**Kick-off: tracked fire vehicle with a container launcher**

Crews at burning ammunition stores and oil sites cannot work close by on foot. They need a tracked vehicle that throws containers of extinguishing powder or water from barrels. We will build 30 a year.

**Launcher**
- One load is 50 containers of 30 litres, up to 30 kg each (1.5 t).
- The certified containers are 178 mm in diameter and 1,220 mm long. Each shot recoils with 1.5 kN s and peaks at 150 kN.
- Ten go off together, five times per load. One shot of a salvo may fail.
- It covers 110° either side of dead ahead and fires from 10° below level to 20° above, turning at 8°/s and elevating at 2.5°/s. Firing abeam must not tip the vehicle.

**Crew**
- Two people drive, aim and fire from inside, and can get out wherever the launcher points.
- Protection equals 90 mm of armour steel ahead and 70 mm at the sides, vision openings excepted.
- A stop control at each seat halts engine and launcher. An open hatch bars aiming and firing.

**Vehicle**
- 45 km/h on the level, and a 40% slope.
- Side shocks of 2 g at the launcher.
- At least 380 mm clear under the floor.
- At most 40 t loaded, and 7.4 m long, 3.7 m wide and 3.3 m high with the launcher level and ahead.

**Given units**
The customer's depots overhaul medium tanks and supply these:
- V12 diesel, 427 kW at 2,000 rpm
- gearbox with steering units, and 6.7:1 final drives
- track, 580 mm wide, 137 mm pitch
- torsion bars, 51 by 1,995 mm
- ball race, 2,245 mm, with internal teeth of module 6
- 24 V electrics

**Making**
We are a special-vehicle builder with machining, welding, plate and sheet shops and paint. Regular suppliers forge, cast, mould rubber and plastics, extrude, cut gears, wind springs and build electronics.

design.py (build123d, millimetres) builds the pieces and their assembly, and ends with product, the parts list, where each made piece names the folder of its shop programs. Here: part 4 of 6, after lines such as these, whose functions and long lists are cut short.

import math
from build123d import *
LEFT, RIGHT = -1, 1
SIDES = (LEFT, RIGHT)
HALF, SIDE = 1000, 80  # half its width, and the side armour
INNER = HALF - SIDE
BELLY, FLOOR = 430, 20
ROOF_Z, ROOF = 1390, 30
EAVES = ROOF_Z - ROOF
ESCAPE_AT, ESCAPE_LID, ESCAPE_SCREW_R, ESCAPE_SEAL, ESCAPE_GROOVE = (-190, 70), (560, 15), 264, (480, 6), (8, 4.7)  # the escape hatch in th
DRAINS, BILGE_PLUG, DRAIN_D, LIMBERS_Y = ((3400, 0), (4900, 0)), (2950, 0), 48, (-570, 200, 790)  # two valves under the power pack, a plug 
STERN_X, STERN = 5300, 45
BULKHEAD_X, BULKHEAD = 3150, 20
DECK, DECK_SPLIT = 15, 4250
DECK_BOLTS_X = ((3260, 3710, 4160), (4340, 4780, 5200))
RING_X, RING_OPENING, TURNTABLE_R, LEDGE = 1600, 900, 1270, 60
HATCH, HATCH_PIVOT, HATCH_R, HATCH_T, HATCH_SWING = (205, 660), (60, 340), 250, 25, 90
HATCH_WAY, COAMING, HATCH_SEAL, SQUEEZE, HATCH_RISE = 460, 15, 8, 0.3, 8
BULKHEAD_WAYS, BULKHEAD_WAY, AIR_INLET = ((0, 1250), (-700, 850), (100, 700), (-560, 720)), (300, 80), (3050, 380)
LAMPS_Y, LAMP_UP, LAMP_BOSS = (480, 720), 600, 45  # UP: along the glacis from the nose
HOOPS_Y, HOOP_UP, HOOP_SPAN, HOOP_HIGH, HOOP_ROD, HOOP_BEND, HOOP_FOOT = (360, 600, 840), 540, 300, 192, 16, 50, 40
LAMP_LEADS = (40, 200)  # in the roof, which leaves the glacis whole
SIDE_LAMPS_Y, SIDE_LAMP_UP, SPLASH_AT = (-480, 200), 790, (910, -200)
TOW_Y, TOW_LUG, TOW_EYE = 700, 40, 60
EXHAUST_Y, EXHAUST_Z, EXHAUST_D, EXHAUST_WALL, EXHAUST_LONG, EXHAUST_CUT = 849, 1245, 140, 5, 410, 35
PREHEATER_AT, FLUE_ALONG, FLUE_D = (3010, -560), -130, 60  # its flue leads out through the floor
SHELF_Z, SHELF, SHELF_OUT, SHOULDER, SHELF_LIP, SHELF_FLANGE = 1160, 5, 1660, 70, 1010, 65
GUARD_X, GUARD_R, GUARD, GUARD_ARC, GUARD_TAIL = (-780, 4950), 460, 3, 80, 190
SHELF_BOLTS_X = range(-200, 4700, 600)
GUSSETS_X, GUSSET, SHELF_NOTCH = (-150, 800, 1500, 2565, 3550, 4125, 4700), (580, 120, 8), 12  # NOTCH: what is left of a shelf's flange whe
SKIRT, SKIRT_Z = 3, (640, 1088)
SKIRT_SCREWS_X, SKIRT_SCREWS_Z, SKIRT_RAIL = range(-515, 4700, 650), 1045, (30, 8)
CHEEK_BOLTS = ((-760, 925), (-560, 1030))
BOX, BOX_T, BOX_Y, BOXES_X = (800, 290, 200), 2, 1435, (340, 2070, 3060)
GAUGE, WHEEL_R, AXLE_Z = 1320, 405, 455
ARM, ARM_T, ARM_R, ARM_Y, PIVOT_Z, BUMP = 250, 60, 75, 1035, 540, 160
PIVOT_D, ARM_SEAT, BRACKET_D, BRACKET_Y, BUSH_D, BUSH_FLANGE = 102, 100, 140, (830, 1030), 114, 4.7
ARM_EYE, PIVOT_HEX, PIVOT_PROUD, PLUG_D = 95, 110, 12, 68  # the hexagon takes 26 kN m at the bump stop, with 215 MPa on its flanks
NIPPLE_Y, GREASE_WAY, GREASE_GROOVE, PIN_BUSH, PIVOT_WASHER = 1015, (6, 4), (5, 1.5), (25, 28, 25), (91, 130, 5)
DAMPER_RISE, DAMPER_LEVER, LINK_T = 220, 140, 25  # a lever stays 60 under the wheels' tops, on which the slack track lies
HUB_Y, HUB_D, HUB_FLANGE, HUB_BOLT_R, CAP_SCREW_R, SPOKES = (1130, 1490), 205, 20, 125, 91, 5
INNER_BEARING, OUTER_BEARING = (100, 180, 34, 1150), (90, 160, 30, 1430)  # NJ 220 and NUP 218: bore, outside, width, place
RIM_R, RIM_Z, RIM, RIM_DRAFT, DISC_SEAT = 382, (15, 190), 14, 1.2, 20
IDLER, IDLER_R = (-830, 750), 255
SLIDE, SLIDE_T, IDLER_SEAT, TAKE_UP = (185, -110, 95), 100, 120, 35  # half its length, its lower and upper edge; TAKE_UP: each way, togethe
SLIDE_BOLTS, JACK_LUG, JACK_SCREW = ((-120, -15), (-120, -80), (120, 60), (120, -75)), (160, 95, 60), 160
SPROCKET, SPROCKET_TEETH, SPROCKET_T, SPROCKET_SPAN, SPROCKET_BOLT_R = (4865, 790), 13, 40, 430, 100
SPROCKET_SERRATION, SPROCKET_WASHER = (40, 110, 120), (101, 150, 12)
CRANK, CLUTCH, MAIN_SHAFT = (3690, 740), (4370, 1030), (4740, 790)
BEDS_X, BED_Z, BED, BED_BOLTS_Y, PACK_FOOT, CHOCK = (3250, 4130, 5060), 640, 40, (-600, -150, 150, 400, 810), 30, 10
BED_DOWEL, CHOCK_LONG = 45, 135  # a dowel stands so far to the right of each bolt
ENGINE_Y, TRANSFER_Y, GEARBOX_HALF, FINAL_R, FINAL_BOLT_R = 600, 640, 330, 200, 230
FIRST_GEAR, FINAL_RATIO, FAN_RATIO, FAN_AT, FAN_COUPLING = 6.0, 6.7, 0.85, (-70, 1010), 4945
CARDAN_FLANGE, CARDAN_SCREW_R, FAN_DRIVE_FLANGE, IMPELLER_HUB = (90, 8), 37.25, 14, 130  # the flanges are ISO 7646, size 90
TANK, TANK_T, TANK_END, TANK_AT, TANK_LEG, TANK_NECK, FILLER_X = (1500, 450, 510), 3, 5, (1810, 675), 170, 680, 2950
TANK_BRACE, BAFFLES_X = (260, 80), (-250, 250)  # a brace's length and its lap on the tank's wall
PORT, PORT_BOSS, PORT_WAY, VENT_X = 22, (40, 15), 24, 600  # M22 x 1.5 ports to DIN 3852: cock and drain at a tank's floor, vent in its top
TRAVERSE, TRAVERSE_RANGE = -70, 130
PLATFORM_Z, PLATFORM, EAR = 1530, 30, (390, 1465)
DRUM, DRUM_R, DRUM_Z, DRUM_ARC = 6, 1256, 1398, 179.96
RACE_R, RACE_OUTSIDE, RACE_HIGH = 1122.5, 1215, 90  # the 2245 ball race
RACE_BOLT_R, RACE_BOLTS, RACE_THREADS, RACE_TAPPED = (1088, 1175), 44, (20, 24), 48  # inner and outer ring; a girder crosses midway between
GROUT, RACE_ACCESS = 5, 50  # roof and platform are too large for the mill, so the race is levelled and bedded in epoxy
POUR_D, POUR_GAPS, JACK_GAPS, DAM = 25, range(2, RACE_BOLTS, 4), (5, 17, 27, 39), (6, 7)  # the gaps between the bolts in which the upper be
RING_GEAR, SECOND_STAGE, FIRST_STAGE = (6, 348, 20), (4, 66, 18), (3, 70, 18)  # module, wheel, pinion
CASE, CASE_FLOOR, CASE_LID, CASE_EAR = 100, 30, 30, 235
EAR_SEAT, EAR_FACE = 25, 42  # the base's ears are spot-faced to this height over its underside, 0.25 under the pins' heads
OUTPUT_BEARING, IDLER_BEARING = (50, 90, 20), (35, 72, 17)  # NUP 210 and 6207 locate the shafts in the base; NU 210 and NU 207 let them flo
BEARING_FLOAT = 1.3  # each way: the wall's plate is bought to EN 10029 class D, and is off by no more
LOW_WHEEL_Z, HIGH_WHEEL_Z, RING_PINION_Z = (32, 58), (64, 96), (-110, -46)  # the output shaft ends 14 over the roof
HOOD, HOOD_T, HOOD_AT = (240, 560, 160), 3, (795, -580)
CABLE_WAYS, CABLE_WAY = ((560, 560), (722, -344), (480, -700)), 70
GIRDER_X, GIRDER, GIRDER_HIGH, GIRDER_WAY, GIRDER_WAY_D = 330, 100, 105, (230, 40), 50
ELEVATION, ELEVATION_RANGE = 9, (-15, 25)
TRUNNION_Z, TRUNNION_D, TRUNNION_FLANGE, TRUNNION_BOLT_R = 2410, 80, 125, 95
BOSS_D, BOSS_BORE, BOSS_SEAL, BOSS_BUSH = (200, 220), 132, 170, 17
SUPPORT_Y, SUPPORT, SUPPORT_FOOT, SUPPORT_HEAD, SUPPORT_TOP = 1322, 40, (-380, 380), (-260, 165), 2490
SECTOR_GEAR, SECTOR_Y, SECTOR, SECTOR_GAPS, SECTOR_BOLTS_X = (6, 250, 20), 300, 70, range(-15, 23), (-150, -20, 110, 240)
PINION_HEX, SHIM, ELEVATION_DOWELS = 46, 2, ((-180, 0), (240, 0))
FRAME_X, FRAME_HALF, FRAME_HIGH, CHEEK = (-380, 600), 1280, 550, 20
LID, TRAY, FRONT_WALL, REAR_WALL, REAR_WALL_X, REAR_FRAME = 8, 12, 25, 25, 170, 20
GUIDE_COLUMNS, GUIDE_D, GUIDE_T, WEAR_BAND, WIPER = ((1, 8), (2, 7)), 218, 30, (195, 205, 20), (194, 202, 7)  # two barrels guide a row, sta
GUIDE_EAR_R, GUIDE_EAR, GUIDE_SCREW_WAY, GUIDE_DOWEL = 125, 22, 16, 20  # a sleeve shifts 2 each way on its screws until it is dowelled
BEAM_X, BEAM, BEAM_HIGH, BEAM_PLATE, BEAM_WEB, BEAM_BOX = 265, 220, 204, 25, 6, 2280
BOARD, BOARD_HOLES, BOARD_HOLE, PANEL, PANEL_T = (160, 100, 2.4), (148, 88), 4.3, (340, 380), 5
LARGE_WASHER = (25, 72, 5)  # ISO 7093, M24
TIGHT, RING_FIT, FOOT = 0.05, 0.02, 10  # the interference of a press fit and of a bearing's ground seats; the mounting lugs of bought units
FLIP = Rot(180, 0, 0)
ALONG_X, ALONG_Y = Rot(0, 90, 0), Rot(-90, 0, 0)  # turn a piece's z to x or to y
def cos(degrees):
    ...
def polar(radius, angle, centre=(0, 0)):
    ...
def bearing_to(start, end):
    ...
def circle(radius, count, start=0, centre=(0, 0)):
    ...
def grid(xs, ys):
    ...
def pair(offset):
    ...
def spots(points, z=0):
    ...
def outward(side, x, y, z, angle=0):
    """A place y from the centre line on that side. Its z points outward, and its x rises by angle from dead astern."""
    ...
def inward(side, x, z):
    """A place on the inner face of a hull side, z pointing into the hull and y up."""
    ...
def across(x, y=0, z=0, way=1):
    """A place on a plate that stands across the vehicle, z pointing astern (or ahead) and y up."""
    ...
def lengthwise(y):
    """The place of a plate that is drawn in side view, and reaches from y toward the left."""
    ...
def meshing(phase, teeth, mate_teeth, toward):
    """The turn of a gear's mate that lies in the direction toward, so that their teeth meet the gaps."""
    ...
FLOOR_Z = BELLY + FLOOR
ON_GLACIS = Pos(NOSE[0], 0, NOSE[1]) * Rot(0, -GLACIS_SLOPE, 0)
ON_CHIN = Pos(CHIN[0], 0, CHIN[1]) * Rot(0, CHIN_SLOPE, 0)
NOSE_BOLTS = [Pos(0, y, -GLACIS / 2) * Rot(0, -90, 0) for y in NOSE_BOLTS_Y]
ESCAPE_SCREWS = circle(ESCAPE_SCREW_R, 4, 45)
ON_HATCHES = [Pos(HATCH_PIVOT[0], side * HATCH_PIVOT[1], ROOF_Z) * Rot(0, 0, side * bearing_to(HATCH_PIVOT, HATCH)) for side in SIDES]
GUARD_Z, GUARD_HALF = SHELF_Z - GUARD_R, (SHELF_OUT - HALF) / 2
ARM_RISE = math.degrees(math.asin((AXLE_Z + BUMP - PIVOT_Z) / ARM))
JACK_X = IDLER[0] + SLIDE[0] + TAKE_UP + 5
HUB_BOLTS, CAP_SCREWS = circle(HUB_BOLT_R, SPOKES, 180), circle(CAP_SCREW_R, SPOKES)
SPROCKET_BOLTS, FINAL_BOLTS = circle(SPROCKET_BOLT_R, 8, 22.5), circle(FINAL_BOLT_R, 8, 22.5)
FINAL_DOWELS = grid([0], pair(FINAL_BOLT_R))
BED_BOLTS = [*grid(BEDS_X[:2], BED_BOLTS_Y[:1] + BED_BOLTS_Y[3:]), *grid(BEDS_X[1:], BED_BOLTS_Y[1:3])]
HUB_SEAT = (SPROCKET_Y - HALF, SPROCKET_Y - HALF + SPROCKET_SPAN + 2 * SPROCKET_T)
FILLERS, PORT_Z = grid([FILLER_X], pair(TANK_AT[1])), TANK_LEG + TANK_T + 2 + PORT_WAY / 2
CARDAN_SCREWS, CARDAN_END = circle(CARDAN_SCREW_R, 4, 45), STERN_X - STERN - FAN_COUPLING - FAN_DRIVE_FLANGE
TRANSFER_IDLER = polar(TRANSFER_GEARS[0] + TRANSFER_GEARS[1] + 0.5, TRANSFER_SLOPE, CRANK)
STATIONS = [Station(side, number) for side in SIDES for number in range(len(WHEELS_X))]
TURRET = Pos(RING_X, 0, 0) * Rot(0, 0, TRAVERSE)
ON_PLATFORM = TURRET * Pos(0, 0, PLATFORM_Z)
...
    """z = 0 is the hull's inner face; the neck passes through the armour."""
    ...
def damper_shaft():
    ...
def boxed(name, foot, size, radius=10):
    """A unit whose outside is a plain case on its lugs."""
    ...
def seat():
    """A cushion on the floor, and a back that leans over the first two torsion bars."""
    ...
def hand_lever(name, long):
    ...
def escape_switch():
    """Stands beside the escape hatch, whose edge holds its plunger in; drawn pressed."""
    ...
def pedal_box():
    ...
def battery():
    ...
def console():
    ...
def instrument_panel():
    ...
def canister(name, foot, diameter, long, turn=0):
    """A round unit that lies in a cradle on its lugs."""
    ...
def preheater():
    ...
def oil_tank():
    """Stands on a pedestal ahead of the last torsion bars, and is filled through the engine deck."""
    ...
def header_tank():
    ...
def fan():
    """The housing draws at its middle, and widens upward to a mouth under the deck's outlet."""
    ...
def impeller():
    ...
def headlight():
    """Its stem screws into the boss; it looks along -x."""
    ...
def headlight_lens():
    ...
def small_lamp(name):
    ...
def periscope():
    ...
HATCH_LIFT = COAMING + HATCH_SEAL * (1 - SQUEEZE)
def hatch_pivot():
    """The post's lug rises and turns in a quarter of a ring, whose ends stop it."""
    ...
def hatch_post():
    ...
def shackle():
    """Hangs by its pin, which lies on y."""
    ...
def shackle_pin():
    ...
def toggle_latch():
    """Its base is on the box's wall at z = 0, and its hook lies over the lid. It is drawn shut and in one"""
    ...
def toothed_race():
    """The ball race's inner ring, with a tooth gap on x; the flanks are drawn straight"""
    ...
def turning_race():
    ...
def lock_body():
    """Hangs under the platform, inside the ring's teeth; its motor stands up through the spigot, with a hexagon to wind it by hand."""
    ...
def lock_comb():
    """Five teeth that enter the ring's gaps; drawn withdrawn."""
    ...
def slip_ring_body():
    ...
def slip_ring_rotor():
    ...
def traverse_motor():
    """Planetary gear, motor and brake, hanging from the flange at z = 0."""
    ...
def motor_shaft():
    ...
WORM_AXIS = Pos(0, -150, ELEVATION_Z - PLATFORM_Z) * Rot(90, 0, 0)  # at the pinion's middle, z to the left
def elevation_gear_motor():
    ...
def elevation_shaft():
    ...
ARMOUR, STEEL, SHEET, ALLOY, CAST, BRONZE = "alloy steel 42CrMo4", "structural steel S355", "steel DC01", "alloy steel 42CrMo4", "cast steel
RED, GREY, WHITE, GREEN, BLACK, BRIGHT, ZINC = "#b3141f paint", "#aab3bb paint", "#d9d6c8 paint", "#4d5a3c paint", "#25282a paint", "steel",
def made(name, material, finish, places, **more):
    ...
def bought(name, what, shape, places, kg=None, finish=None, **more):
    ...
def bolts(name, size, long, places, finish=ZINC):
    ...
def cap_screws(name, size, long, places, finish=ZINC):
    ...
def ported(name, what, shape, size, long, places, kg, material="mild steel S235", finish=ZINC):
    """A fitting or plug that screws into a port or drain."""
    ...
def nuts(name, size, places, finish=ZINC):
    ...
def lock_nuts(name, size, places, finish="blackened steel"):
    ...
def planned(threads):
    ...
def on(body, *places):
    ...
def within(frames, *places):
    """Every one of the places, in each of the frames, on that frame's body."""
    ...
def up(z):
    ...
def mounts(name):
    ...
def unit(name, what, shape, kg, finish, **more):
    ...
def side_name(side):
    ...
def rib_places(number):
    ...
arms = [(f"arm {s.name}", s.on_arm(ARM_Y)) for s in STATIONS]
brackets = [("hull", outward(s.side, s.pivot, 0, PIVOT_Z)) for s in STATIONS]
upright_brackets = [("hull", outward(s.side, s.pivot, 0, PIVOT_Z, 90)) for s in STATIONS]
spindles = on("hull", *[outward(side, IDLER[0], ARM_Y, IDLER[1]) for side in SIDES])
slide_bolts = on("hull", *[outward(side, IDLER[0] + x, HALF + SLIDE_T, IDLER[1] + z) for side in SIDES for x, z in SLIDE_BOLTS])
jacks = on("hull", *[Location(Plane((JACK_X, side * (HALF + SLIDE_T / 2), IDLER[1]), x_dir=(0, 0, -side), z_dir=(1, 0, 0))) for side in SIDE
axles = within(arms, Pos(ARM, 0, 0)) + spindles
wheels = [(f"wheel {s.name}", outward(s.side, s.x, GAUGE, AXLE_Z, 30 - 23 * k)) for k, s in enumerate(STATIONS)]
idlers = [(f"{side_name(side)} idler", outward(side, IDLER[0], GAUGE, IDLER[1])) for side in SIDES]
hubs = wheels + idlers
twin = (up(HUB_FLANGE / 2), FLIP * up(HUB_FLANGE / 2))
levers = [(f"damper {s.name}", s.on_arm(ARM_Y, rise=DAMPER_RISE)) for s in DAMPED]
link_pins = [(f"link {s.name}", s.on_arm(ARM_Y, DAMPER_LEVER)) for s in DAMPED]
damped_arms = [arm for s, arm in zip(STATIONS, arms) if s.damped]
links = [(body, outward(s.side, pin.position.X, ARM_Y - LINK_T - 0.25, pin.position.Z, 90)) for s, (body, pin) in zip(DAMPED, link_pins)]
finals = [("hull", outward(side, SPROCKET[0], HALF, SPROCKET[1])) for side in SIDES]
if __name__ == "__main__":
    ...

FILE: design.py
    sprockets = [(f"{side_name(side)} sprocket", outward(side, SPROCKET[0], HALF, SPROCKET[1], sprocket_turn(side))) for side in SIDES]
    half_shafts = [(f"{side_name(side)} half shaft", outward(side, MAIN_SHAFT[0], 0, MAIN_SHAFT[1])) for side in SIDES]
    guards = [Pos(x, side * (HALF + GUARD_HALF), GUARD_Z) * Rot(0, 0, turn) for side in SIDES for x, turn in zip(GUARD_X, (0, 180))]
    boxes = [Pos(x, side * BOX_Y, SHELF_Z) * Rot(0, 0, 90 + 90 * side) for side in SIDES for x in BOXES_X]
    hatches = [(f"{side_name(side)} hatch", place) for side, place in zip(SIDES, ON_HATCHES)]
    tanks = on("hull", *[Pos(TANK_AT[0], y, FLOOR_Z + TANK_LEG) for y in pair(TANK_AT[1])])
    tank_ports = within(mounts("Tank end"), Pos(TANK_END, 0, PORT_Z) * ALONG_X)  # each tank's rear one, then its front one
    vents = within(tanks, Pos(VENT_X, 0, TANK[2]))
    cocks = [(body, place * up(PORT_BOSS[1]) * Rot(0, 0, 90 * side)) for side, (body, place) in zip(SIDES, tank_ports[1::2])]
    escape = on("hull", Pos(*ESCAPE_AT, FLOOR_Z))
    lamps = on("hull", *[Pos((ON_GLACIS * Pos(LAMP_UP, y, 0)).position) for y in LAMPS_Y])
    tow_lugs = [ON_CHIN * Pos(190, y, 0) * Rot(-90, 0, 0) for y in pair(TOW_Y)]
    shackles = [(f"{side_name(side)} shackle", Pos((place * Pos(0, 75, 0)).position) * up((48 - TOW_EYE) / 2)) for side, place in zip(SIDES, tow_lugs)]
    turntable, case, frame = on("turntable", ON_PLATFORM), on("turntable", CASE_AT), on("block", BLOCK)
    hood = within(turntable, Pos(*HOOD_AT))
    trunnions = on("turntable", *[TURRET * outward(side, 0, SUPPORT_Y + SUPPORT, TRUNNION_Z) for side in SIDES])
    bosses = within(frame, *[outward(side, 0, FRAME_INNER, 0, 90) for side in SIDES])
    output_turn = -TRAVERSE * RING_GEAR[1] / RING_GEAR[2] + 180 / RING_GEAR[2]
    lay_turn = meshing(output_turn, *SECOND_STAGE[1:], 180)
    output = on("traverse output", CASE_AT * Rot(0, 0, output_turn))
    layshaft = on("layshaft", CASE_AT * Pos(*LAYSHAFT) * Rot(0, 0, lay_turn))
    motors = [(f"traverse motor {k + 1}", CASE_AT * Pos(*at) * Rot(0, 0, meshing(lay_turn, *FIRST_STAGE[1:], bearing_to(LAYSHAFT, at)))) for k, at in enumerate(MOTORS)]
    pinion_turn = meshing(-90 - ELEVATION, *SECTOR_GEAR[1:], -90)
    pinion = on("elevation pinion", MOUNTS["Elevation gear motor"][1][0] * WORM_AXIS * Rot(0, 0, pinion_turn))
    pinion_half = SECTOR / 2
    fan_axis = on("fan", MOUNTS["Fan"][1][0])
    rows = [(f"row {k + 1}", BLOCK * across(BEAM_X, 0, z)) for k, z in enumerate(ROWS_Z)]
    barrels, rods = within(rows, *spots(grid(COLUMNS_Y, [0]))), within(rows, *spots(RODS))
    plain_barrels, guide_barrels = ([place for place, guides in zip(barrels, GUIDING) if guides == kind] for kind in (False, True))
    containers = within(barrels, up(BREECH_FACE) * FLIP)
    brakes = within(frame, *[across(FRAME_X[0], y, z + dz) for z in ROWS_Z for y, dz in BRAKES])
    guides = within(frame, *[across(x, y, z, way) for x, way in ((FRAME_X[0], -1), (REAR_WALL_X + REAR_WALL, 1)) for y, z in GUIDES])
    lock = within(turntable, LOCK_AT * up(-PLATFORM))
    board = on("hull", PANEL_AT * BOARD_AT)

    ENGINE = "V12 diesel motor V-55V, 38.9 litres, 427 kW, with starter, energise-to-run fuel solenoid and 28 V 6.5 kW generator"
    TRANSFER = "transfer gearbox 0.7:1, three spur gears"
    GEARBOX = "five-speed gearbox with dry clutch, fan take-off and two planetary steering units with band brakes"
    FAN = "centrifugal cooling fan 660, shaft-driven, with slip clutch"
    FINAL = "final drive, spur and planetary reducer 6.7:1"
    DAMPER = "hydraulic vane damper"
    RACE = "slewing ring bearing 2245, sealed, internal teeth module 6"
    SLIP_RING = "slip ring 2 x 200 A, 2 x 10 A and 18 signal ways, with absolute encoder, travel limit switches and cam switch"
    TRAVERSE_MOTOR = "DC gear motor 24 V 750 W 3000 rpm, planetary 7:1, with spring-applied brake, hand release and hand drive"

    ELEVATION_MOTOR = "DC worm gear motor 24 V 1800 W 3000 rpm, self-locking 480:1, with spring-applied brake, hand release, hand drive, encoder, limit switches and cam switch"
    LOCK_UNIT = "turntable lock 100 kN: toothed comb on a screw actuator 24 V 60 W, with switch and hand drive"
    BRAKE = "hydraulic recoil brake 36 kN, 60 x 95 stroke, with foot flange, long rod, end cushion and stop for 90 kN"
    HATCH_PIVOT_UNIT = "lift-and-swing hatch pivot with lifting spring, cam handle and switch"
    HEADLIGHT = "headlight FG-125, 24 V 40 W"
    POWDER = "cardboard container with threaded base and wad, 30 litres of extinguishing powder"
    PLAIN_WASHER, GROUTING, FOAM_TAPE = "large washer ISO 7093 M24", "steel-filled epoxy grout for slewing rings, 40 MPa lasting", "EPDM foam tape 6 x 7, self-adhesive"
    EPDM = {"finish": "black rubber", "material": "rubber EPDM"}
    BALLS = {"inner": "cylindrical roller bearing NJ 220", "outer": "cylindrical roller bearing NUP 218", "output": "cylindrical roller bearing NUP 210", "lay": "ball bearing 6207",
             "upper output": "cylindrical roller bearing NU 210", "upper lay": "cylindrical roller bearing NU 207"}
    NBR, RESIN = {"finish": "black rubber", "material": "rubber NBR"}, {"finish": "#8a8577 plastic", "material": "epoxy"}

    assembly = Compound(children=[
        # Hull
        *made("Floor", ARMOUR, RED, [HOSTS["Floor"]]),  # Floor
        *made("Left side", ARMOUR, RED, [HOSTS["Left side"]]),  # Left side
        *made("Right side", ARMOUR, RED, [HOSTS["Right side"]]),  # Right side
        *made("Glacis", ARMOUR, RED, [HOSTS["Glacis"]]),  # Glacis
        *made("Chin plate", ARMOUR, RED, [ON_CHIN]),  # Chin plate
        *made("Stern", ARMOUR, RED, [HOSTS["Stern"]]),  # Stern
        *made("Bulkhead", STEEL, WHITE, [HOSTS["Bulkhead"]]),  # Bulkhead
        *made("Roof", ARMOUR, RED, [HOSTS["Roof"]]),  # Roof
        *made("Ring ledge", STEEL, RED, [Pos(RING_X, 0, EAVES - LEDGE) * Rot(0, 0, turn) for turn in (180, 0)]),  # Ring ledge
        *made("Engine bed", STEEL, WHITE, [across(x - BED / 2, 0, FLOOR_Z) for x in BEDS_X]),  # Engine bed
        *made("Escape hatch", ARMOUR, RED, escape),  # Escape hatch
        *bought("Escape seal", f"ORING {ESCAPE_SEAL[0]}x{ESCAPE_SEAL[1]}", o_ring(*ESCAPE_SEAL), within(escape, up(ESCAPE_GROOVE[1] / 2)), **NBR),  # Escape seal
        *bought("Escape handle", "bow handle 150, weld-on", bow_handle(), within(escape, up(ESCAPE_LID[1])), 0.3, RED, material="mild steel S235"),  # Escape handle
        *bought("Wing screw", "wing screw DIN 316 M12x30", wing_screw(30), within(escape, *spots(ESCAPE_SCREWS, ESCAPE_LID[1])), finish=ZINC, material="mild steel S235",
                threads=[thread(12, 1.75, 0, -30, True)]),  # Wing screw
        *unit("Escape switch", "position switch IP67 with plunger, 24 V 2 A, closed while pressed", escape_switch(), 0.3, BLACK),  # Escape switch
        *ported("Drain valve", "one-way bilge drain valve M48x2", collar_plug(DRAIN_D, FLOOR - 2, 34), DRAIN_D, FLOOR - 2, [spot * FLIP for spot in spots(DRAINS, BELLY)], 0.2),  # Drain valve
        *ported("Bilge plug", "screw plug DIN 908 M48x2", collar_plug(DRAIN_D, FLOOR - 2), DRAIN_D, FLOOR - 2, [Pos(*BILGE_PLUG, BELLY) * FLIP], 0.3),  # Bilge plug
        *made("Engine deck", STEEL, RED, [HOSTS["Radiator deck"]]),  # Engine deck
        *made("Radiator deck", STEEL, RED, [HOSTS["Radiator deck"]]),  # Radiator deck
        *bolts("Deck bolt", 16, 40, [spot for xs in DECK_BOLTS_X for spot in spots(grid(xs, pair(HALF - SIDE / 2)), EAVES + DECK)], RED),  # Deck bolt
        *bolts("Nose bolt", 20, 35, [ON_GLACIS * place for place in NOSE_BOLTS], RED),  # Nose bolt
        *made("Splash board", STEEL, RED, [ON_GLACIS * Pos(*SPLASH_AT)]),  # Splash board
        *made("Lamp boss", STEEL, RED, lamps),  # Lamp boss
        *bought("Headlight", HEADLIGHT, headlight(), within(lamps, up(LAMP_BOSS)), 2.2, RED, threads=[thread(16, 2, 0, -20, True)]),  # Headlight
        *bought("Headlight lens", HEADLIGHT, headlight_lens(), within(lamps, Pos(-52, 0, LAMP_BOSS + 105) * Rot(0, -90, 0)), 0.3, "#e8ecec plastic", material="glass"),  # Headlight lens
        *bought("Grommet", "cable grommet 24 x 16", grommet(24, 20), [Pos(*LAMP_LEADS, ROOF_Z)], **EPDM),  # Grommet
        *bought("Bulkhead grommet", "oval cable grommet 300 x 80", grommet(BULKHEAD_WAY[1], BULKHEAD, BULKHEAD_WAY[0]), [across(BULKHEAD_X + BULKHEAD, *at) for at in BULKHEAD_WAYS], **EPDM),  # Bulkhead grommet
        *made("Lamp hoop", STEEL, RED, [ON_GLACIS * Pos(HOOP_UP, y, HOOP_ROD / 2) for y in HOOPS_Y]),  # Lamp hoop
        *made("Guard rod", STEEL, RED, [place * Pos(x, 0, z) * ALONG_Y for place in guards for x, z in [polar(GUARD_R + HOOP_ROD / 2, 89 + GUARD_ARC)]]
              + [ON_GLACIS * Pos(HOOP_UP + HOOP_SPAN - HOOP_BEND - 10, HOOPS_Y[1], HOOP_HIGH + 1.5 * HOOP_ROD) * ALONG_Y]),  # Guard rod
        *unit("Side lamp", "side lamp 24 V 5 W", small_lamp("Side lamp"), 0.5, RED),  # Side lamp
        *unit("Tail lamp", "tail lamp 24 V 10 W", small_lamp("Tail lamp"), 0.5, RED),  # Tail lamp
        *unit("Periscope", "prism periscope TNPO-160", periscope(), 5, RED),  # Periscope
        *made("Tow lug", STEEL, RED, [place * up(-TOW_LUG / 2) for place in tow_lugs]),  # Tow lug
        *bought("Shackle", "dee shackle 25 t", shackle(), shackles, finish="#77756a paint", material=ALLOY,
                threads=[{"male": False, "d": 48, "pitch": 5, "from": [0, -34, 0], "to": [0, -82, 0]}]),  # Shackle
        *bought("Shackle pin", "screw pin M48 for a shackle", shackle_pin(), within(shackles, ALONG_Y), finish="#77756a paint", material=ALLOY, threads=[thread(48, 5, -82, -34, True)]),  # Shackle pin
        *made("Hatch coaming", STEEL, RED, [Pos(HATCH[0], side * HATCH[1], ROOF_Z) for side in SIDES]),  # Hatch coaming
        *bought("Hatch seal", "EPDM foam sealing strip 20 x 8", ring(HATCH_WAY, 2 * HATCH_R, HATCH_SEAL), spots(grid(HATCH[:1], pair(HATCH[1])), ROOF_Z + COAMING), finish="black rubber", material="foam"),  # Hatch seal
        *unit("Hatch pivot", HATCH_PIVOT_UNIT, hatch_pivot(), 6, RED),  # Hatch pivot
        *bought("Hatch post", HATCH_PIVOT_UNIT, hatch_post(), hatches, 2.5, RED,
                threads=[thread(24, 3, HATCH_LIFT + HATCH_T - 1, HATCH_LIFT + HATCH_T + 30, True)]),  # Hatch post
        *made("Hatch", ARMOUR, RED, within(hatches, up(HATCH_LIFT))),  # Hatch
        *bought("Hatch washer", PLAIN_WASHER, ring(*LARGE_WASHER), within(hatches, up(HATCH_LIFT + HATCH_T)), finish=RED, material="mild steel S235"),  # Hatch washer
        *nuts("Hatch nut", 24, within(hatches, up(HATCH_LIFT + HATCH_T + LARGE_WASHER[2])), RED),  # Hatch nut
        *unit("Fuel filler", "armoured fuel filler with cap", boxed("Fuel filler", (180, 110), (110, 100, 35), 45), 4, RED),  # Fuel filler
        *unit("Air inlet", "armoured air inlet cowl", boxed("Air inlet", (180, 110), (120, 110, 45), 45), 4, RED),  # Air inlet
        *made("Exhaust pipe", STEEL, "#4a4038 paint", [outward(LEFT, CRANK[0], EXHAUST_Y, EXHAUST_Z, 90)]),  # Exhaust pipe
        *bought("Exhaust packing", "glass-fibre packing ring 130 x 150 x 12", ring(EXHAUST_D - 10, EXHAUST_D + 10, 12), [outward(LEFT, CRANK[0], EXHAUST_Y, EXHAUST_Z) * FLIP], finish=WHITE, material="felt"),  # Exhaust packing

        # Shelves, mudguards, skirts and boxes
        *made("Left shelf", STEEL, RED, [Pos(0, -HALF, SHELF_Z)]),  # Left shelf
        *made("Right shelf", STEEL, RED, [Pos(0, HALF, SHELF_Z)]),  # Right shelf
        *made("Gusset", STEEL, RED, [across(x - side * GUSSET[2] / 2, side * HALF, SHELF_Z, side) for side in SIDES for x in GUSSETS_X]),  # Gusset
        *made("Mudguard", SHEET, RED, guards),  # Mudguard
        *made("Outer cheek", SHEET, RED, [place * lengthwise(GUARD / 2 + side * way * (GUARD_HALF - GUARD / 2)) for place, (side, way) in zip(guards, grid(SIDES, (1, -1)))]),  # Outer cheek
        *made("Inner cheek", SHEET, RED, [place * lengthwise(GUARD / 2 - side * (GUARD_HALF - GUARD / 2)) for place, side in zip(guards[::2], SIDES)]),  # Inner cheek
        *bolts("Shelf bolt", 12, 25, [outward(side, x, HALF + SHELF, SHELF_Z + 40) for side in SIDES for x in SHELF_BOLTS_X], RED),  # Shelf bolt
        *bolts("Cheek bolt", 12, 20, [outward(side, x, HALF + GUARD, z) for side in SIDES for x, z in CHEEK_BOLTS], RED),  # Cheek bolt
        *made("Skirt", SHEET, RED, [lengthwise(GUARD / 2 + side * (SHELF_OUT + SKIRT / 2)) for side in SIDES]),  # Skirt
        *made("Skirt rail", STEEL, RED, [Pos(0, side * (SHELF_OUT - SHELF - SKIRT_RAIL[1] / 2), SKIRT_SCREWS_Z) * lengthwise(SKIRT_RAIL[1] / 2) for side in SIDES]),  # Skirt rail
        *bought("Skirt screw", "ISO7380 M8x16", socket_screw(8, 16, 14, 4.4, 5), [outward(side, x, SHELF_OUT + SKIRT, SKIRT_SCREWS_Z) for side in SIDES for x in SKIRT_SCREWS_X], finish=RED),  # Skirt screw
        *made("Stowage box", SHEET, RED, boxes),  # Stowage box
        *made("Box rib", STEEL, RED, [place * outward(LEFT, x, BOX[1] / 2, z) for place in boxes for x, z in grid(pair(180), (70, 125))]),  # Box rib
        *made("Box lid", SHEET, RED, [place * up(BOX[2] + BOX_T) * FLIP for place in boxes]),  # Box lid
        *bought("Box latch", "toggle latch, weld-on", toggle_latch(), [place * outward(LEFT, 0, BOX[1] / 2, BOX[2]) for place in boxes], 0.2, RED, material="mild steel S235"),  # Box latch

        # Suspension
        *made("Arm bracket", STEEL, RED, within(upright_brackets, up(BRACKET_Y[0]))),  # Arm bracket
        *bought("Grease nipple", "grease nipple DIN 71412 A M8", grease_nipple(), within(upright_brackets, Pos(BRACKET_D / 2 + 10, 0, NIPPLE_Y) * ALONG_X)
                + within(bosses, Pos(BOSS_D[1] / 2, 0, BOSS_NIPPLE) * ALONG_X), finish=ZINC, material="steel C45", threads=[thread(8, 1.25, 0, -6, True)]),  # Grease nipple
        *made("Bar anchor", ALLOY, WHITE, [inward(-s.side, s.pivot, PIVOT_Z) for s in STATIONS]),  # Bar anchor
        *made("Bump stop", STEEL, RED, [outward(s.side, s.pivot + s.way * ARM * cos(ARM_RISE), HALF, AXLE_Z + BUMP + ARM_R + 30) for s in STATIONS]),  # Bump stop
        *made("Arm bush", BRONZE, "bronze", within(brackets, up(BRACKET_Y[1]), up(BRACKET_Y[0]) * FLIP)),  # Arm bush
        *bought("Arm seal", "axial face seal 130 x 150 x 6", ring(129.6, 150, 6), within(brackets, up(BRACKET_Y[1])), **NBR),  # Arm seal
        *made("Arm", ALLOY, RED, arms),  # Arm
        *made("Arm pivot", ALLOY, BRIGHT, arms, threads=planned(PIVOT_THREADS)),  # Arm pivot
        *made("Pivot washer", STEEL, ZINC, within(arms, up(PIVOT_NUT_Z))),  # Pivot washer
        *lock_nuts("Pivot nut", 90, within(arms, up(PIVOT_NUT_Z) * FLIP)),  # Pivot nut
        *bought("Right-hand torsion bar", "torsion bar spring 51 x 1995, right-hand", torsion_bar(1), [s.bar for s in STATIONS if s.hand > 0], finish=BLACK, material="spring steel"),  # Right-hand torsion bar
        *bought("Left-hand torsion bar", "torsion bar spring 51 x 1995, left-hand", torsion_bar(-1), [s.bar for s in STATIONS if s.hand < 0], finish=BLACK, material="spring steel"),  # Left-hand torsion bar
        *bought("Bar plug", "screw plug M68x2", screw_plug(), within(arms, up(PLUG_Z)), finish=RED, material="steel C45", threads=[thread(PLUG_D, 2, 0, 28, True)]),  # Bar plug
        *unit("Damper", DAMPER, damper_body(), 24, GREEN),  # Damper
        *bought("Damper shaft", DAMPER, damper_shaft(), within(levers, up(INNER - ARM_Y) * FLIP), 8, BRIGHT, threads=[thread(24, 3, INNER - ARM_Y - LINK_T + 1, INNER - ARM_Y - LINK_T - 30, True)]),  # Damper shaft
        *made("Damper lever", STEEL, RED, levers),  # Damper lever
        *bought("Lever washer", PLAIN_WASHER, ring(*LARGE_WASHER), within(levers, up(LINK_T)), finish=ZINC, material="mild steel S235"),  # Lever washer
        *nuts("Lever nut", 24, within(levers, up(LINK_T + LARGE_WASHER[2]))),  # Lever nut
        *made("Damper link", STEEL, RED, links),  # Damper link
        *bought("Pin bush", "PTFE-lined wrapped bush 25x28x25", ring(PIN_BUSH[0], PIN_BUSH[1] + 0.04, PIN_BUSH[2]),
                within(damped_arms, *[Pos(DAMPER_LEVER, 0, z) for z in (0, ARM_T - PIN_BUSH[2])]) + within(levers, Pos(DAMPER_LEVER, 0, 0)), finish="bronze", material=BRONZE),  # Pin bush
        *bought("Arm pin", "shoulder screw ISO 7379 25x60", shoulder_screw(ARM_T), within(link_pins, up(ARM_T)), finish="blackened steel", material=ALLOY, threads=[thread(20, 2.5, -ARM_T - 0.25, -ARM_T - 27, True)]),  # Arm pin
        *bought("Lever pin", "shoulder screw ISO 7379 25x25", shoulder_screw(LINK_T), within(links, Pos(DAMPER_RISE, 0, 2 * LINK_T + 0.25)), finish="blackened steel", material=ALLOY, threads=[thread(20, 2.5, -LINK_T - 0.25, -LINK_T - 27, True)]),  # Lever pin

        # Road wheels and idlers
        *made("Idler slide", ALLOY, RED, [Pos(IDLER[0], 0, IDLER[1]) * lengthwise(y) for y in (-HALF, HALF + SLIDE_T)]),  # Idler slide
        *made("Idler axle", ALLOY, BRIGHT, spindles, threads=planned(AXLE_THREADS)),  # Idler axle
        *bought("Slide washer", "ISO7089 M24", ring(25, 44, 4), slide_bolts, finish=ZINC),  # Slide washer
        *bolts("Slide bolt", 24, SLIDE_T + 40, within(slide_bolts, up(4))),  # Slide bolt
        *made("Jack lug", STEEL, RED, jacks),  # Jack lug
        *bolts("Jack screw", 24, JACK_SCREW, within(jacks, up(JACK_SCREW + IDLER[0] + SLIDE[0] - JACK_X))),  # Jack screw
        *nuts("Jack nut", 24, within(jacks, up(JACK_LUG[2]))),  # Jack nut
        *made("Stub axle", ALLOY, BRIGHT, axles[:len(arms)], threads=planned(AXLE_THREADS)),  # Stub axle
        *made("Wheel hub", STEEL, RED, hubs),  # Wheel hub
        *bought("Inner bearing cone", BALLS["inner"], inner_ring(*INNER_BEARING), within(axles, up(INNER_BEARING[3] - ARM_Y)), 1.3, BRIGHT),  # Inner bearing cone
        *bought("Inner bearing cup", BALLS["inner"], outer_ring(*INNER_BEARING), within(hubs, up(INNER_BEARING[3] - GAUGE)), 2.2, BRIGHT),  # Inner bearing cup
        *bought("Outer bearing cone", BALLS["outer"], inner_ring(*OUTER_BEARING), within(axles, up(OUTER_BEARING[3] - ARM_Y)), 0.9, BRIGHT),  # Outer bearing cone
        *bought("Outer bearing cup", BALLS["outer"], outer_ring(*OUTER_BEARING), within(hubs, up(OUTER_BEARING[3] - GAUGE)), 1.5, BRIGHT),  # Outer bearing cup
        *bought("Hub seal", "shaft seal DIN 3760 125x180x15", ring(125, INNER_BEARING[1], 15), within(hubs, up(HUB_Y[0] + 2 - GAUGE)), 0.25, "black rubber", material="rubber NBR"),  # Hub seal
        *lock_nuts("Axle nut", 90, within(axles, up(AXLE_NUT_Z))),  # Axle nut
        *made("Hub cap", STEEL, RED, within(hubs, up(HUB_Y[1] - GAUGE))),  # Hub cap
        *bolts("Cap screw", 10, 25, within(hubs, *spots(CAP_SCREWS, HUB_Y[1] - GAUGE + 10)), RED),  # Cap screw
        *made("Wheel disc", CAST, RED, within(wheels, *twin)),  # Wheel disc
        *made("Tyre", "rubber NR", "#4b453d rubber", within(wheels, *twin)),  # Tyre
        *made("Idler disc", CAST, RED, within(idlers, *twin)),  # Idler disc
        *bolts("Wheel bolt", 20, 90, within(hubs, *[spot * FLIP for spot in spots(HUB_BOLTS, -HUB_FLANGE / 2 - DISC_SEAT)]), RED),  # Wheel bolt
        *nuts("Wheel nut", 20, within(hubs, *spots(HUB_BOLTS, HUB_FLANGE / 2 + DISC_SEAT)), RED),  # Wheel nut

        # Sprockets and tracks
        *bought("Final drive", FINAL, final_drive_case(), finals, 210, RED),  # Final drive
        *bought("Final drive output", FINAL, final_drive_output(), sprockets, 95, BRIGHT, threads=[thread(100, 2, HUB_SEAT[1] - 1, HUB_SEAT[1] + SPROCKET_WASHER[2] + 22, True)]),  # Final drive output
        *bought("Final drive input", FINAL, final_drive_input(), within(half_shafts, up(HALF)), 12, BRIGHT),  # Final drive input
        *bolts("Final drive bolt", 20, 60, within(finals, *spots(FINAL_BOLTS, 25))),  # Final drive bolt
        *bought("Final drive dowel", "ISO2338 16x60", dowel(16, 60), within(finals, *spots(FINAL_DOWELS, -35))),  # Final drive dowel
        *made("Sprocket hub", STEEL, RED, within(sprockets, up(HUB_SEAT[0]))),  # Sprocket hub
        *made("Sprocket ring", "steel C45", RED, within(sprockets, up(HUB_SEAT[0]), up(HUB_SEAT[1] - SPROCKET_T))),  # Sprocket ring
        *bolts("Sprocket bolt", 20, 70, within(sprockets, *[spot * FLIP for spot in spots(SPROCKET_BOLTS, HUB_SEAT[0])], *spots(SPROCKET_BOLTS, HUB_SEAT[1])), RED),  # Sprocket bolt
        *made("Sprocket washer", STEEL, ZINC, within(sprockets, up(HUB_SEAT[1]))),  # Sprocket washer
        *lock_nuts("Sprocket nut", 100, within(sprockets, up(HUB_SEAT[1] + SPROCKET_WASHER[2]))),  # Sprocket nut
        *bought("Left track", "track chain OMSh, 98 links 580 x 137, with pins", track(LEFT), [Pos(0, -GAUGE, 0)], 1400, "#3b3a34 paint", material=CAST),  # Left track
        *bought("Right track", "track chain OMSh, 98 links 580 x 137, with pins", track(RIGHT), [Pos(0, GAUGE, 0)], 1400, "#3b3a34 paint", material=CAST),  # Right track

        # Power pack
        *bought("Engine", ENGINE, engine_block(), [Pos(CRANK[0], ENGINE_Y, CRANK[1])], 950, "#8d9296 paint"),  # Engine
        *bought("Exhaust lagging", "exhaust lagging, silica mat 20 in stainless foil, with lacing wire", exhaust_lagging(), [Pos(CRANK[0], ENGINE_Y, CRANK[1])], 7, "#b9bcbe paint", material="felt"),  # Exhaust lagging
        *bought("Crankshaft", ENGINE, crankshaft(), on("crankshaft", outward(RIGHT, CRANK[0], ENGINE_Y, CRANK[1])), 22, BRIGHT),  # Crankshaft
        *bought("Transfer case", TRANSFER, transfer_case(), [Pos(CRANK[0], 0, CRANK[1]) * lengthwise(TRANSFER_Y)], 90, GREEN),  # Transfer case
        *bought("Transfer input", TRANSFER, transfer_gear(0), on("crankshaft", outward(RIGHT, CRANK[0], TRANSFER_Y, CRANK[1])), 35, BRIGHT),  # Transfer input
        *bought("Transfer idler", TRANSFER, transfer_gear(1), on("transfer idler", outward(RIGHT, TRANSFER_IDLER[0], TRANSFER_Y, TRANSFER_IDLER[1])), 28, BRIGHT),  # Transfer idler
        *bought("Transfer output", TRANSFER, transfer_gear(2), on("clutch shaft", outward(RIGHT, CLUTCH[0], TRANSFER_Y, CLUTCH[1])), 22, BRIGHT),  # Transfer output
        *bought("Gearbox", GEARBOX, gearbox_case(), [Pos(MAIN_SHAFT[0], 0, MAIN_SHAFT[1]) * lengthwise(0)], 330, GREEN),  # Gearbox
        *bought("Clutch shaft", GEARBOX, gearbox_shaft(-120, TRANSFER_Y + 90, INPUT_WHEEL_R), on("clutch shaft", outward(RIGHT, CLUTCH[0], 0, CLUTCH[1])), 60, BRIGHT),  # Clutch shaft
        *bought("Clutch", GEARBOX, main_clutch(), on("clutch shaft", outward(RIGHT, CLUTCH[0], GEARBOX_HALF + 15, CLUTCH[1])), 110, "#55595c paint"),  # Clutch
        *bought("Main shaft", GEARBOX, gearbox_shaft(-GEARBOX_HALF, GEARBOX_HALF, MAIN_WHEEL_R), on("main shaft", outward(RIGHT, MAIN_SHAFT[0], 0, MAIN_SHAFT[1])), 120, BRIGHT),  # Main shaft
        *bought("Fan drive", GEARBOX, fan_drive(), within(fan_axis, up(STERN_X - STERN - FAN_COUPLING)), 7, BRIGHT,
                threads=[thread(8, 1.25, 0, -FAN_DRIVE_FLANGE, at=at) for at in CARDAN_SCREWS]),  # Fan drive
        *bought("Cardan shaft", "short cardan shaft 600 N m, flanges 90, with sliding spline", cardan_shaft(), fan_axis, 2.6, BLACK),  # Cardan shaft
        *bolts("Cardan screw", 8, 20, within(fan_axis, *spots(CARDAN_SCREWS, IMPELLER_HUB + CARDAN_FLANGE[1]), *[spot * FLIP for spot in spots(CARDAN_SCREWS, CARDAN_END - CARDAN_FLANGE[1])])),  # Cardan screw
        *bought("Steering unit", GEARBOX, steering_unit(), [place * up(GEARBOX_HALF) for _, place in half_shafts], 45, GREEN),  # Steering unit
        *bought("Steering drum", GEARBOX, steering_drum(), within(half_shafts, up(GEARBOX_HALF)), 130, "#55595c paint"),  # Steering drum
        *bought("Coupling", "toothed coupling for crowned splines 70, takes 1 mm of offset", toothed_coupling(), within(half_shafts, up(610)), 9, BRIGHT),  # Coupling
        *made("Chock", STEEL, BRIGHT, spots(BED_BOLTS, BED_Z - CHOCK)),  # Chock
        *bought("Bed dowel", "ISO2338 16x70", dowel(16, 70), [spot * Pos(0, BED_DOWEL, 0) for spot in spots(BED_BOLTS, BED_Z + PACK_FOOT - 70)]),  # Bed dowel
        *bolts("Bed bolt", 20, 70, spots(BED_BOLTS, BED_Z + PACK_FOOT)),  # Bed bolt
        *unit("Radiator", "water radiator 60 m2", boxed("Radiator", (720, 1160), (640, 1160, 95)), 125, BLACK),  # Radiator
        *unit("Oil cooler", "oil cooler 12 m2", boxed("Oil cooler", (720, 540), (640, 540, 95)), 45, BLACK),  # Oil cooler
        *unit("Header tank", "coolant header tank 5 litres, with pressure cap", header_tank(), 8, BLACK),  # Header tank
        *unit("Oil tank", "dry-sump oil tank 60 litres, with strainer and filler", oil_tank(), 75, GREEN),  # Oil tank
        *unit("Fan", FAN, fan(), 32, "#8d9296 paint"),  # Fan
        *bought("Impeller", FAN, impeller(), fan_axis, 17, "aluminium", threads=[thread(8, 1.25, IMPELLER_HUB, IMPELLER_HUB - 16, at=at) for at in CARDAN_SCREWS]),  # Impeller
        *unit("Air cleaner", "two-stage air cleaner VTI-4", boxed("Air cleaner", (580, 100), (500, 320, 280), 40), 45, GREEN),  # Air cleaner
        *unit("Preheater", "diesel coolant heater 24 V 300 W, with sealed burner and flue", preheater(), 35, GREEN),  # Preheater
        *bought("Flue packing", "glass-fibre packing ring 60 x 70 x 20", ring(FLUE_D, FLUE_D + 10.4, FLOOR), [Pos(PREHEATER_AT[0], PREHEATER_AT[1] + FLUE_ALONG, BELLY)], finish=WHITE, material="felt"),  # Flue packing
        *unit("Air bottle", "starting air bottle 5 litres 150 bar, with valve", canister("Air bottle", (200, 220), 140, 470), 11, BLACK),  # Air bottle
        *made("Tank shell", STEEL, GREEN, tanks),  # Tank shell
        *made("Tank end", STEEL, GREEN, mounts("Tank end")),  # Tank end
        *made("Tank side", STEEL, GREEN, within(tanks, up(TANK[2] / 2) * lengthwise(TANK[1] / 2))),  # Tank side
        *made("Tank brace", STEEL, GREEN, within(tanks, *[Rot(0, 0, turn) * Pos(-TANK[0] / 2, 0, 0) * lengthwise(y) for turn in (0, 180) for y in (-TANK[1] / 2, TANK[1] / 2 + TANK_END)])),  # Tank brace
        *made("Tank baffle", STEEL, BRIGHT, within(tanks, *[across(x, 0, TANK[2] / 2) for x in BAFFLES_X])),  # Tank baffle
        *made("Tank neck", STEEL, GREEN, within(tanks, Pos(TANK_NECK, 0, TANK[2]))),  # Tank neck
        *made("Tank boss", STEEL, GREEN, tank_ports + vents),  # Tank boss
        *ported("Fuel cock", "diesel shut-off cock M22x1.5, with sealing ring and hose union", fuel_cock(), PORT, 12, cocks, 0.4, "brass CW617N", "brass"),  # Fuel cock
        *ported("Tank plug", "screw plug DIN 908 M22x1.5, with sealing ring", collar_plug(PORT, 12), PORT, 12, within(tank_ports[::2], up(PORT_BOSS[1])), 0.05),  # Tank plug
        *ported("Vent union", "hose union M22x1.5, with sealing ring", hose_union(), PORT, 12, within(vents, up(PORT_BOSS[1])), 0.1),  # Vent union
        *bought("Neck connector", "fuel hose connector 38 x 36, with two worm-drive clips", hose_connector(), within(tanks, Pos(TANK_NECK, 0, TANK[2] + 8)), **NBR),  # Neck connector

        # The crew's stations and the electrics
        *unit("Seat", "crew seat, padded", seat(), 16, "black rubber"),  # Seat
        *unit("Steering lever", "steering lever with return spring and push-pull cable", hand_lever("Steering lever", 330), 5, BLACK),  # Steering lever
        *unit("Gear lever", "gear selector with push-pull cable", hand_lever("Gear lever", 300), 6, BLACK),  # Gear lever
        *unit("Pedal box", "pedal box: clutch, brake with parking latch, and throttle, with push-pull cables", pedal_box(), 12, BLACK),  # Pedal box
        *unit("Instrument panel", "driver's instrument panel 24 V, with starter switch, gauges and stop button", instrument_panel(), 6, BLACK),  # Instrument panel
        *unit("Console", "operator's console 24 V 40 W: monitor, joystick, arming key, stop button", console(), 8, BLACK),  # Console
        *unit("Filter unit", "crew protection blower and filter 24 V 800 W", boxed("Filter unit", (540, 340), (460, 380, 290), 60), 50, WHITE),  # Filter unit
        *unit("Battery", "lead-acid battery 12 V 140 Ah", battery(), 62, "black plastic"),  # Battery
        *made("Switch panel", STEEL, WHITE, mounts("Switch panel")),  # Switch panel
        *unit("Master switch", "battery master switch 24 V 500 A, with 200 A fuse", boxed("Master switch", (120, 60), (80, 90, 80)), 1.2, "black plastic"),  # Master switch
        *unit("Contactor", "contactor 24 V 250 A, coil 0.5 A", boxed("Contactor", (120, 60), (80, 70, 75)), 0.9, "black plastic"),  # Contactor
        *unit("Firing contactor", "contactor 24 V 30 A, coil 0.2 A, with 10 A fuse", boxed("Firing contactor", (96, 30), (56, 50, 60), 6), 0.3, "black plastic"),  # Firing contactor
        *unit("Fuse box", "fuse box 24 V with fuses of 2, 5, 25 and 50 A", boxed("Fuse box", (100, 50), (60, 90, 60)), 0.4, "black plastic"),  # Fuse box
        *bought("Board post", "hexagon spacer M4 x 15, male and female", standoff(), within(board, *spots(BOARD_POSTS)), finish="brass", material="brass C360",
                threads=[thread(4, 0.7, 0, -PANEL_T, True), thread(4, 0.7, 15, 4)]),  # Board post
        *made("Interlock board", "FR4", "green", within(board, up(15))),  # Interlock board
        *bought("Board screw", "ISO4762 M4x8", socket_screw(4, 8, 7, 4, 3), within(board, *spots(BOARD_POSTS, 15 + BOARD[2]))),  # Board screw
        *made("Ring post", STEEL, WHITE, mounts("Ring post")),  # Ring post
        *unit("Slip ring body", SLIP_RING, slip_ring_body(), 5, "aluminium"),  # Slip ring body
        *bought("Slip ring rotor", SLIP_RING, slip_ring_rotor(), on("turntable", TURRET * up(FLOOR_Z + POST_HIGH)), 4, "aluminium",
                threads=[thread(8, 1.25, PLATFORM_Z - PLATFORM - FLOOR_Z - POST_HIGH, PLATFORM_Z - PLATFORM - FLOOR_Z - POST_HIGH - 18, at=at) for at in circle(55, 4, 45)]),  # Slip ring rotor
        *bolts("Rotor screw", 8, 45, within(turntable, *spots(circle(55, 4, 45)))),  # Rotor screw

        # Turntable
        *bought("Roof grout", GROUTING, resin_bed(RACE_BOLT_R[0] - 34, RACE_R - 1, RACE_THREADS[0], RACE_HOLES[0]), [Pos(RING_X, 0, ROOF_Z)], 4.8, **RESIN),  # Roof grout

        *bought("Platform grout", GROUTING, resin_bed(DAMS_R[0] + DAM[0], DAMS_R[1], RACE_THREADS[1], RACE_HOLES[1], POUR_HOLES, JACK_HOLES), within(turntable, up(-PLATFORM - GROUT)), 6.5, **RESIN),  # Platform grout
        *bought("Inner dam", FOAM_TAPE, ring(2 * DAMS_R[0], 2 * (DAMS_R[0] + DAM[0]), DAM[1]), within(turntable, up(-PLATFORM - GROUT)), finish="black rubber", material="foam"),  # Inner dam
        *bought("Outer dam", FOAM_TAPE, ring(2 * DAMS_R[1], 2 * (DAMS_R[1] + DAM[0]), DAM[1]), within(turntable, up(-PLATFORM - GROUT)), finish="black rubber", material="foam"),  # Outer dam
        *bought("Toothed race", RACE, toothed_race(), [Pos(RING_X, 0, ROOF_Z + GROUT)], 400, BRIGHT),  # Toothed race
        *bought("Turning race", RACE, turning_race(), on("turntable", TURRET * up(ROOF_Z + GROUT)), 450, BRIGHT,
                threads=[thread(RACE_THREADS[1], 3, RACE_TOP, RACE_TOP - RACE_TAPPED, at=at) for at in RACE_HOLES[1]]),  # Turning race
        *cap_screws("Race bolt", RACE_THREADS[0], 100, [Pos(RING_X, 0, 0) * spot for spot in spots(RACE_HOLES[0], ROOF_Z + GROUT + RACE_HIGH - RACE_THREADS[0])]),  # Race bolt
        *made("Gear guard", STEEL, WHITE, [Pos(RING_X, 0, ROOF_Z) * Rot(0, 0, turn) for turn in (0, 180)]),  # Gear guard
        *made("Platform", STEEL, RED, on("turntable", HOSTS["Platform"])),  # Platform
        *bought("Levelling screw", f"ISO4026 M16x{PLATFORM + GROUT}", set_screw(16, PLATFORM + GROUT), within(turntable, *spots(JACK_HOLES)), finish=RED),  # Levelling screw
        *bought("Platform washer", "ISO7089 M24", ring(25, 44, 4), within(turntable, *spots(RACE_HOLES[1])), finish=RED),  # Platform washer
        *bolts("Platform bolt", RACE_THREADS[1], 80, within(turntable, *spots(RACE_HOLES[1], 4)), RED),  # Platform bolt
        *bought("Access plug", "blanking plug 50", blanking_plug(RACE_ACCESS, 20), within(turntable, *spots(ACCESS_HOLES)), **EPDM),  # Access plug
        *bought("Turntable lock", LOCK_UNIT, lock_body(), lock, 18, RED, threads=[thread(16, 2, 0, -36, at=at) for at in LOCK_BOLTS]),  # Turntable lock
        *bought("Lock comb", LOCK_UNIT, lock_comb(), on("lock", lock[0][1]), 5, BRIGHT),  # Lock comb
        *bolts("Lock bolt", 16, 60, within(lock, *spots(LOCK_BOLTS, PLATFORM)), RED),  # Lock bolt
        *made("Ring drum", STEEL, RED, on("turntable", *[TURRET * up(DRUM_Z) * Rot(0, 0, turn) for turn in (0, 180)])),  # Ring drum
        *made("Support", STEEL, RED, within(turntable, *[lengthwise(SUPPORT / 2 + side * (SUPPORT_Y + SUPPORT / 2)) for side in SIDES])),  # Support
        *made("Girder", STEEL, RED, within(turntable, *[across(x - GIRDER / 2) for x in pair(GIRDER_X)])),  # Girder
        *bought("Girder grommet", "cable grommet 50 x 42", grommet(GIRDER_WAY_D, GIRDER), within(turntable, *[across(x + GIRDER / 2, *GIRDER_WAY) for x in pair(GIRDER_X)]), **EPDM),  # Girder grommet
        *bought("Platform grommet", "cable grommet 70 x 62", grommet(CABLE_WAY, PLATFORM), within(turntable, *spots(CABLE_WAYS)), **EPDM),  # Platform grommet
        *made("Front rib", STEEL, RED, rib_places(0)),  # Front rib
        *made("Middle rib", STEEL, RED, rib_places(1)),  # Middle rib
        *made("Rear rib", STEEL, RED, rib_places(2)),  # Rear rib
        *made("Trunnion", ALLOY, RED, trunnions),  # Trunnion
        *made("Trunnion shim", STEEL, ZINC, within(trunnions, up(-SUPPORT - SHIM))),  # Trunnion shim
        *made("Trunnion sleeve", ALLOY, BRIGHT, within(trunnions, up(-SUPPORT - SHIM - JOURNAL_LONG))),  # Trunnion sleeve
        *cap_screws("Sleeve screw", 16, 120, within(trunnions, *spots(JOURNAL_SCREWS, 20)), RED),  # Sleeve screw
        *bolts("Trunnion bolt", 16, 50, within(trunnions, *spots(circle(TRUNNION_BOLT_R, 6), 20)), RED),  # Trunnion bolt
        *made("Hood post", STEEL, RED, within(hood, *spots(HOOD_POSTS)), threads=planned(HOOD_POST_THREADS)),  # Hood post
        *made("Hood", SHEET, RED, within(hood, up(HOOD[2]) * FLIP)),  # Hood
        *bolts("Hood screw", 8, 20, within(hood, *spots(HOOD_POSTS, HOOD[2])), RED),  # Hood screw
        *unit("Motor controller", "reversing DC motor controller 24 V 150 A, with 100 A fuse, brake output, enable input and a limit input for each way", boxed("Motor controller", (280, 100), (220, 140, 90)), 4, RED),  # Motor controller
        *unit("Lock controller", "reversing actuator controller 24 V 5 A, with fuse, bus and enable input", boxed("Lock controller", (50, 170), (100, 110, 60)), 0.8, RED),  # Lock controller
        *unit("Selector", "certified 50-channel selector 24 V, with a status lamp for each barrel", boxed("Selector", (50, 370), (200, 300, 130)), 12, RED),  # Selector
        *unit("Junction box", "junction box IP66", boxed("Junction box", (140, 30), (90, 110, 160)), 2, RED),  # Junction box

        # Traverse gearbox
        *made("Traverse base", STEEL, RED, case),  # Traverse base
        *made("Traverse case", STEEL, RED, within(case, up(CASE_FLOOR))),  # Traverse case
        *bought("Case dowel", "spring pin ISO 8752 12x120", spring_pin(12, 120), within(case, *spots(CASE_DOWELS, 5)), material="spring steel"),  # Case dowel
        *made("Traverse lid", STEEL, RED, within(case, up(CASE))),  # Traverse lid
        *bolts("Lid screw", 8, 120, within(case, *spots(LID_SCREWS, CASE + CASE_LID))),  # Lid screw
        *bought("Case pin", "shoulder screw ISO 7379 25x25", shoulder_screw(EAR_SEAT), within(case, *spots(CASE_PINS, EAR_SEAT + 0.25)), finish="blackened steel", material=ALLOY,
                threads=[thread(20, 2.5, -EAR_SEAT - 0.25, -EAR_SEAT - 27, True)]),  # Case pin
        *made("Mesh spring", "spring steel", BLACK, within(case, Pos(SPRING_SEAT_X, SPRING_Y, SPRING_Z) * Rot(0, -90, 0))),  # Mesh spring
        *made("Spring block", STEEL, RED, mounts("Spring block")),  # Spring block
        *made("Output shaft", ALLOY, BRIGHT, output),  # Output shaft
        *made("Output wheel", ALLOY, BRIGHT, within(output, up(HIGH_WHEEL_Z[0]))),  # Output wheel
        *bought("Output key", "parallel key DIN 6885 A 16x10x28", parallel_key(55, *OUTPUT_KEY), output, material="steel C45"),  # Output key
        *bought("Pinion key", "parallel key DIN 6885 A 14x9x50", parallel_key(45, *PINION_KEY), output, material="steel C45"),  # Pinion key
        *made("Aiming pinion", ALLOY, BRIGHT, within(output, up(RING_PINION_Z[0]))),  # Aiming pinion
        *lock_nuts("Pinion nut", 40, within(output, up(RING_PINION_Z[0]) * FLIP) + within(pinion, up(pinion_half))),  # Pinion nut
        *bought("Output bearing cone", BALLS["output"], inner_ring(*OUTPUT_BEARING), within(output, up(CASE_FLOOR - OUTPUT_BEARING[2])), 0.18, BRIGHT),  # Output bearing cone
        *bought("Upper output cone", BALLS["upper output"], inner_ring(*OUTPUT_BEARING), within(output, up(CASE)), 0.18, BRIGHT),  # Upper output cone
        *bought("Output bearing cup", BALLS["output"], outer_ring(*OUTPUT_BEARING), within(case, up(CASE_FLOOR - OUTPUT_BEARING[2])), 0.28, BRIGHT),  # Output bearing cup
        *bought("Upper output cup", BALLS["upper output"], outer_ring(*OUTPUT_BEARING, floats=BEARING_FLOAT), within(case, up(CASE)), 0.28, BRIGHT),  # Upper output cup
        *bought("Output seal", "shaft seal DIN 3760 48x72x8", ring(48, 72, 8), case, 0.03, "black rubber", material="rubber NBR"),  # Output seal
        *made("Layshaft", ALLOY, BRIGHT, layshaft),  # Layshaft
        *made("Lay wheel", ALLOY, BRIGHT, within(layshaft, up(LOW_WHEEL_Z[0]))),  # Lay wheel
        *bought("Lay key", "parallel key DIN 6885 A 14x9x22", parallel_key(45, *LAY_KEY), layshaft, material="steel C45"),  # Lay key
        *bought("Lay bearing cone", BALLS["lay"], inner_ring(*IDLER_BEARING), within(layshaft, up(CASE_FLOOR - IDLER_BEARING[2])), 0.11, BRIGHT),  # Lay bearing cone
        *bought("Upper lay cone", BALLS["upper lay"], inner_ring(*IDLER_BEARING), within(layshaft, up(CASE)), 0.11, BRIGHT),  # Upper lay cone
        *bought("Lay bearing cup", BALLS["lay"], outer_ring(*IDLER_BEARING), within(case, Pos(*LAYSHAFT, CASE_FLOOR - IDLER_BEARING[2])), 0.18, BRIGHT),  # Lay bearing cup
        *bought("Upper lay cup", BALLS["upper lay"], outer_ring(*IDLER_BEARING, floats=BEARING_FLOAT), within(case, Pos(*LAYSHAFT, CASE)), 0.18, BRIGHT),  # Upper lay cup
        *unit("Traverse motor", TRAVERSE_MOTOR, traverse_motor(), 13, BLACK),  # Traverse motor
        *bought("Motor shaft", TRAVERSE_MOTOR, motor_shaft(), motors, 1.5, BRIGHT),  # Motor shaft
        *made("Motor pinion", ALLOY, BRIGHT, within(motors, up(LOW_WHEEL_Z[0] - 1))),  # Motor pinion

        # Elevation
        *unit("Elevation gear motor", ELEVATION_MOTOR, elevation_gear_motor(), 75, RED),  # Elevation gear motor
        *made("Motor shim", SHEET, ZINC, mounts("Elevation gear motor")),  # Motor shim
        *bought("Elevation dowel", "ISO2338 16x45", dowel(16, 45), within(mounts("Elevation gear motor"), *spots(ELEVATION_DOWELS, -25))),  # Elevation dowel
        *bought("Elevation shaft", ELEVATION_MOTOR, elevation_shaft(), pinion, 13, BRIGHT, threads=[thread(40, 1.5, pinion_half - 1, pinion_half + 14, True)]),  # Elevation shaft
        *made("Elevating pinion", ALLOY, BRIGHT, within(pinion, up(-pinion_half))),  # Elevating pinion
        *made("Sector", "steel C45", RED, within(frame, lengthwise(SECTOR_Y + SECTOR / 2) * Rot(0, 0, -90))),  # Sector
        *made("Sector shim", STEEL, ZINC, within(frame, Pos(0, SECTOR_Y, -SECTOR_BACK))),  # Sector shim
        *bolts("Sector bolt", 16, 45, within(frame, *spots(grid(SECTOR_BOLTS_X, [SECTOR_Y]), FRAME_Z[0]))),  # Sector bolt

        # The block's frame
        *made("Block tray", STEEL, RED, within(frame, up(-FRAME_HIGH))),  # Block tray
        *made("Block side", STEEL, RED, within(frame, *[lengthwise(CHEEK / 2 + side * (FRAME_HALF - CHEEK / 2)) for side in SIDES])),  # Block side
        *made("Front wall", STEEL, RED, on("block", HOSTS["Front wall"])),  # Front wall
        *made("Rear wall", STEEL, RED, within(frame, across(REAR_WALL_X))),  # Rear wall
        *made("Guide sleeve", STEEL, RED, guides),  # Guide sleeve
        *bought("Wear band", "PTFE fabric composite wear band 195 x 205 x 20, runs dry", ring(WEAR_BAND[0], WEAR_BAND[1] + 0.04, WEAR_BAND[2]), guides, 0.1, "#4a4038 plastic", material="PTFE"),  # Wear band
        *bought("Wiper", "rod wiper 194 x 202 x 7", ring(WIPER[0], WIPER[1] + 0.4, WIPER[2]), within(guides, up(WEAR_BAND[2])), **NBR),  # Wiper
        *bought("Guide screw", "flange bolt EN 1665 M12x50", flange_bolt(50), within(guides, *spots(GUIDE_SCREWS, GUIDE_T)), finish=RED, material=ALLOY, threads=[thread(12, 1.75, 0, -50, True)]),  # Guide screw
        *bought("Guide dowel", "hardened dowel pin ISO 8734 20x55", dowel(GUIDE_DOWEL + RING_FIT, GUIDE_T + REAR_WALL), within(guides, *spots(GUIDE_DOWELS, -REAR_WALL)), finish=BRIGHT, material="bearing steel 100Cr6"),  # Guide dowel
        *made("Block lid", STEEL, RED, within(frame, up(FRAME_Z[1]))),  # Block lid
        *made("Trunnion boss", STEEL, RED, bosses),  # Trunnion boss
        *made("Trunnion bush", BRONZE, "bronze", within(frame, *[outward(side, 0, FRAME_INNER, 0, -45) * end for side in SIDES for end in (up(BOSS_LONG), up(BOSS_RECESS) * FLIP)])),  # Trunnion bush
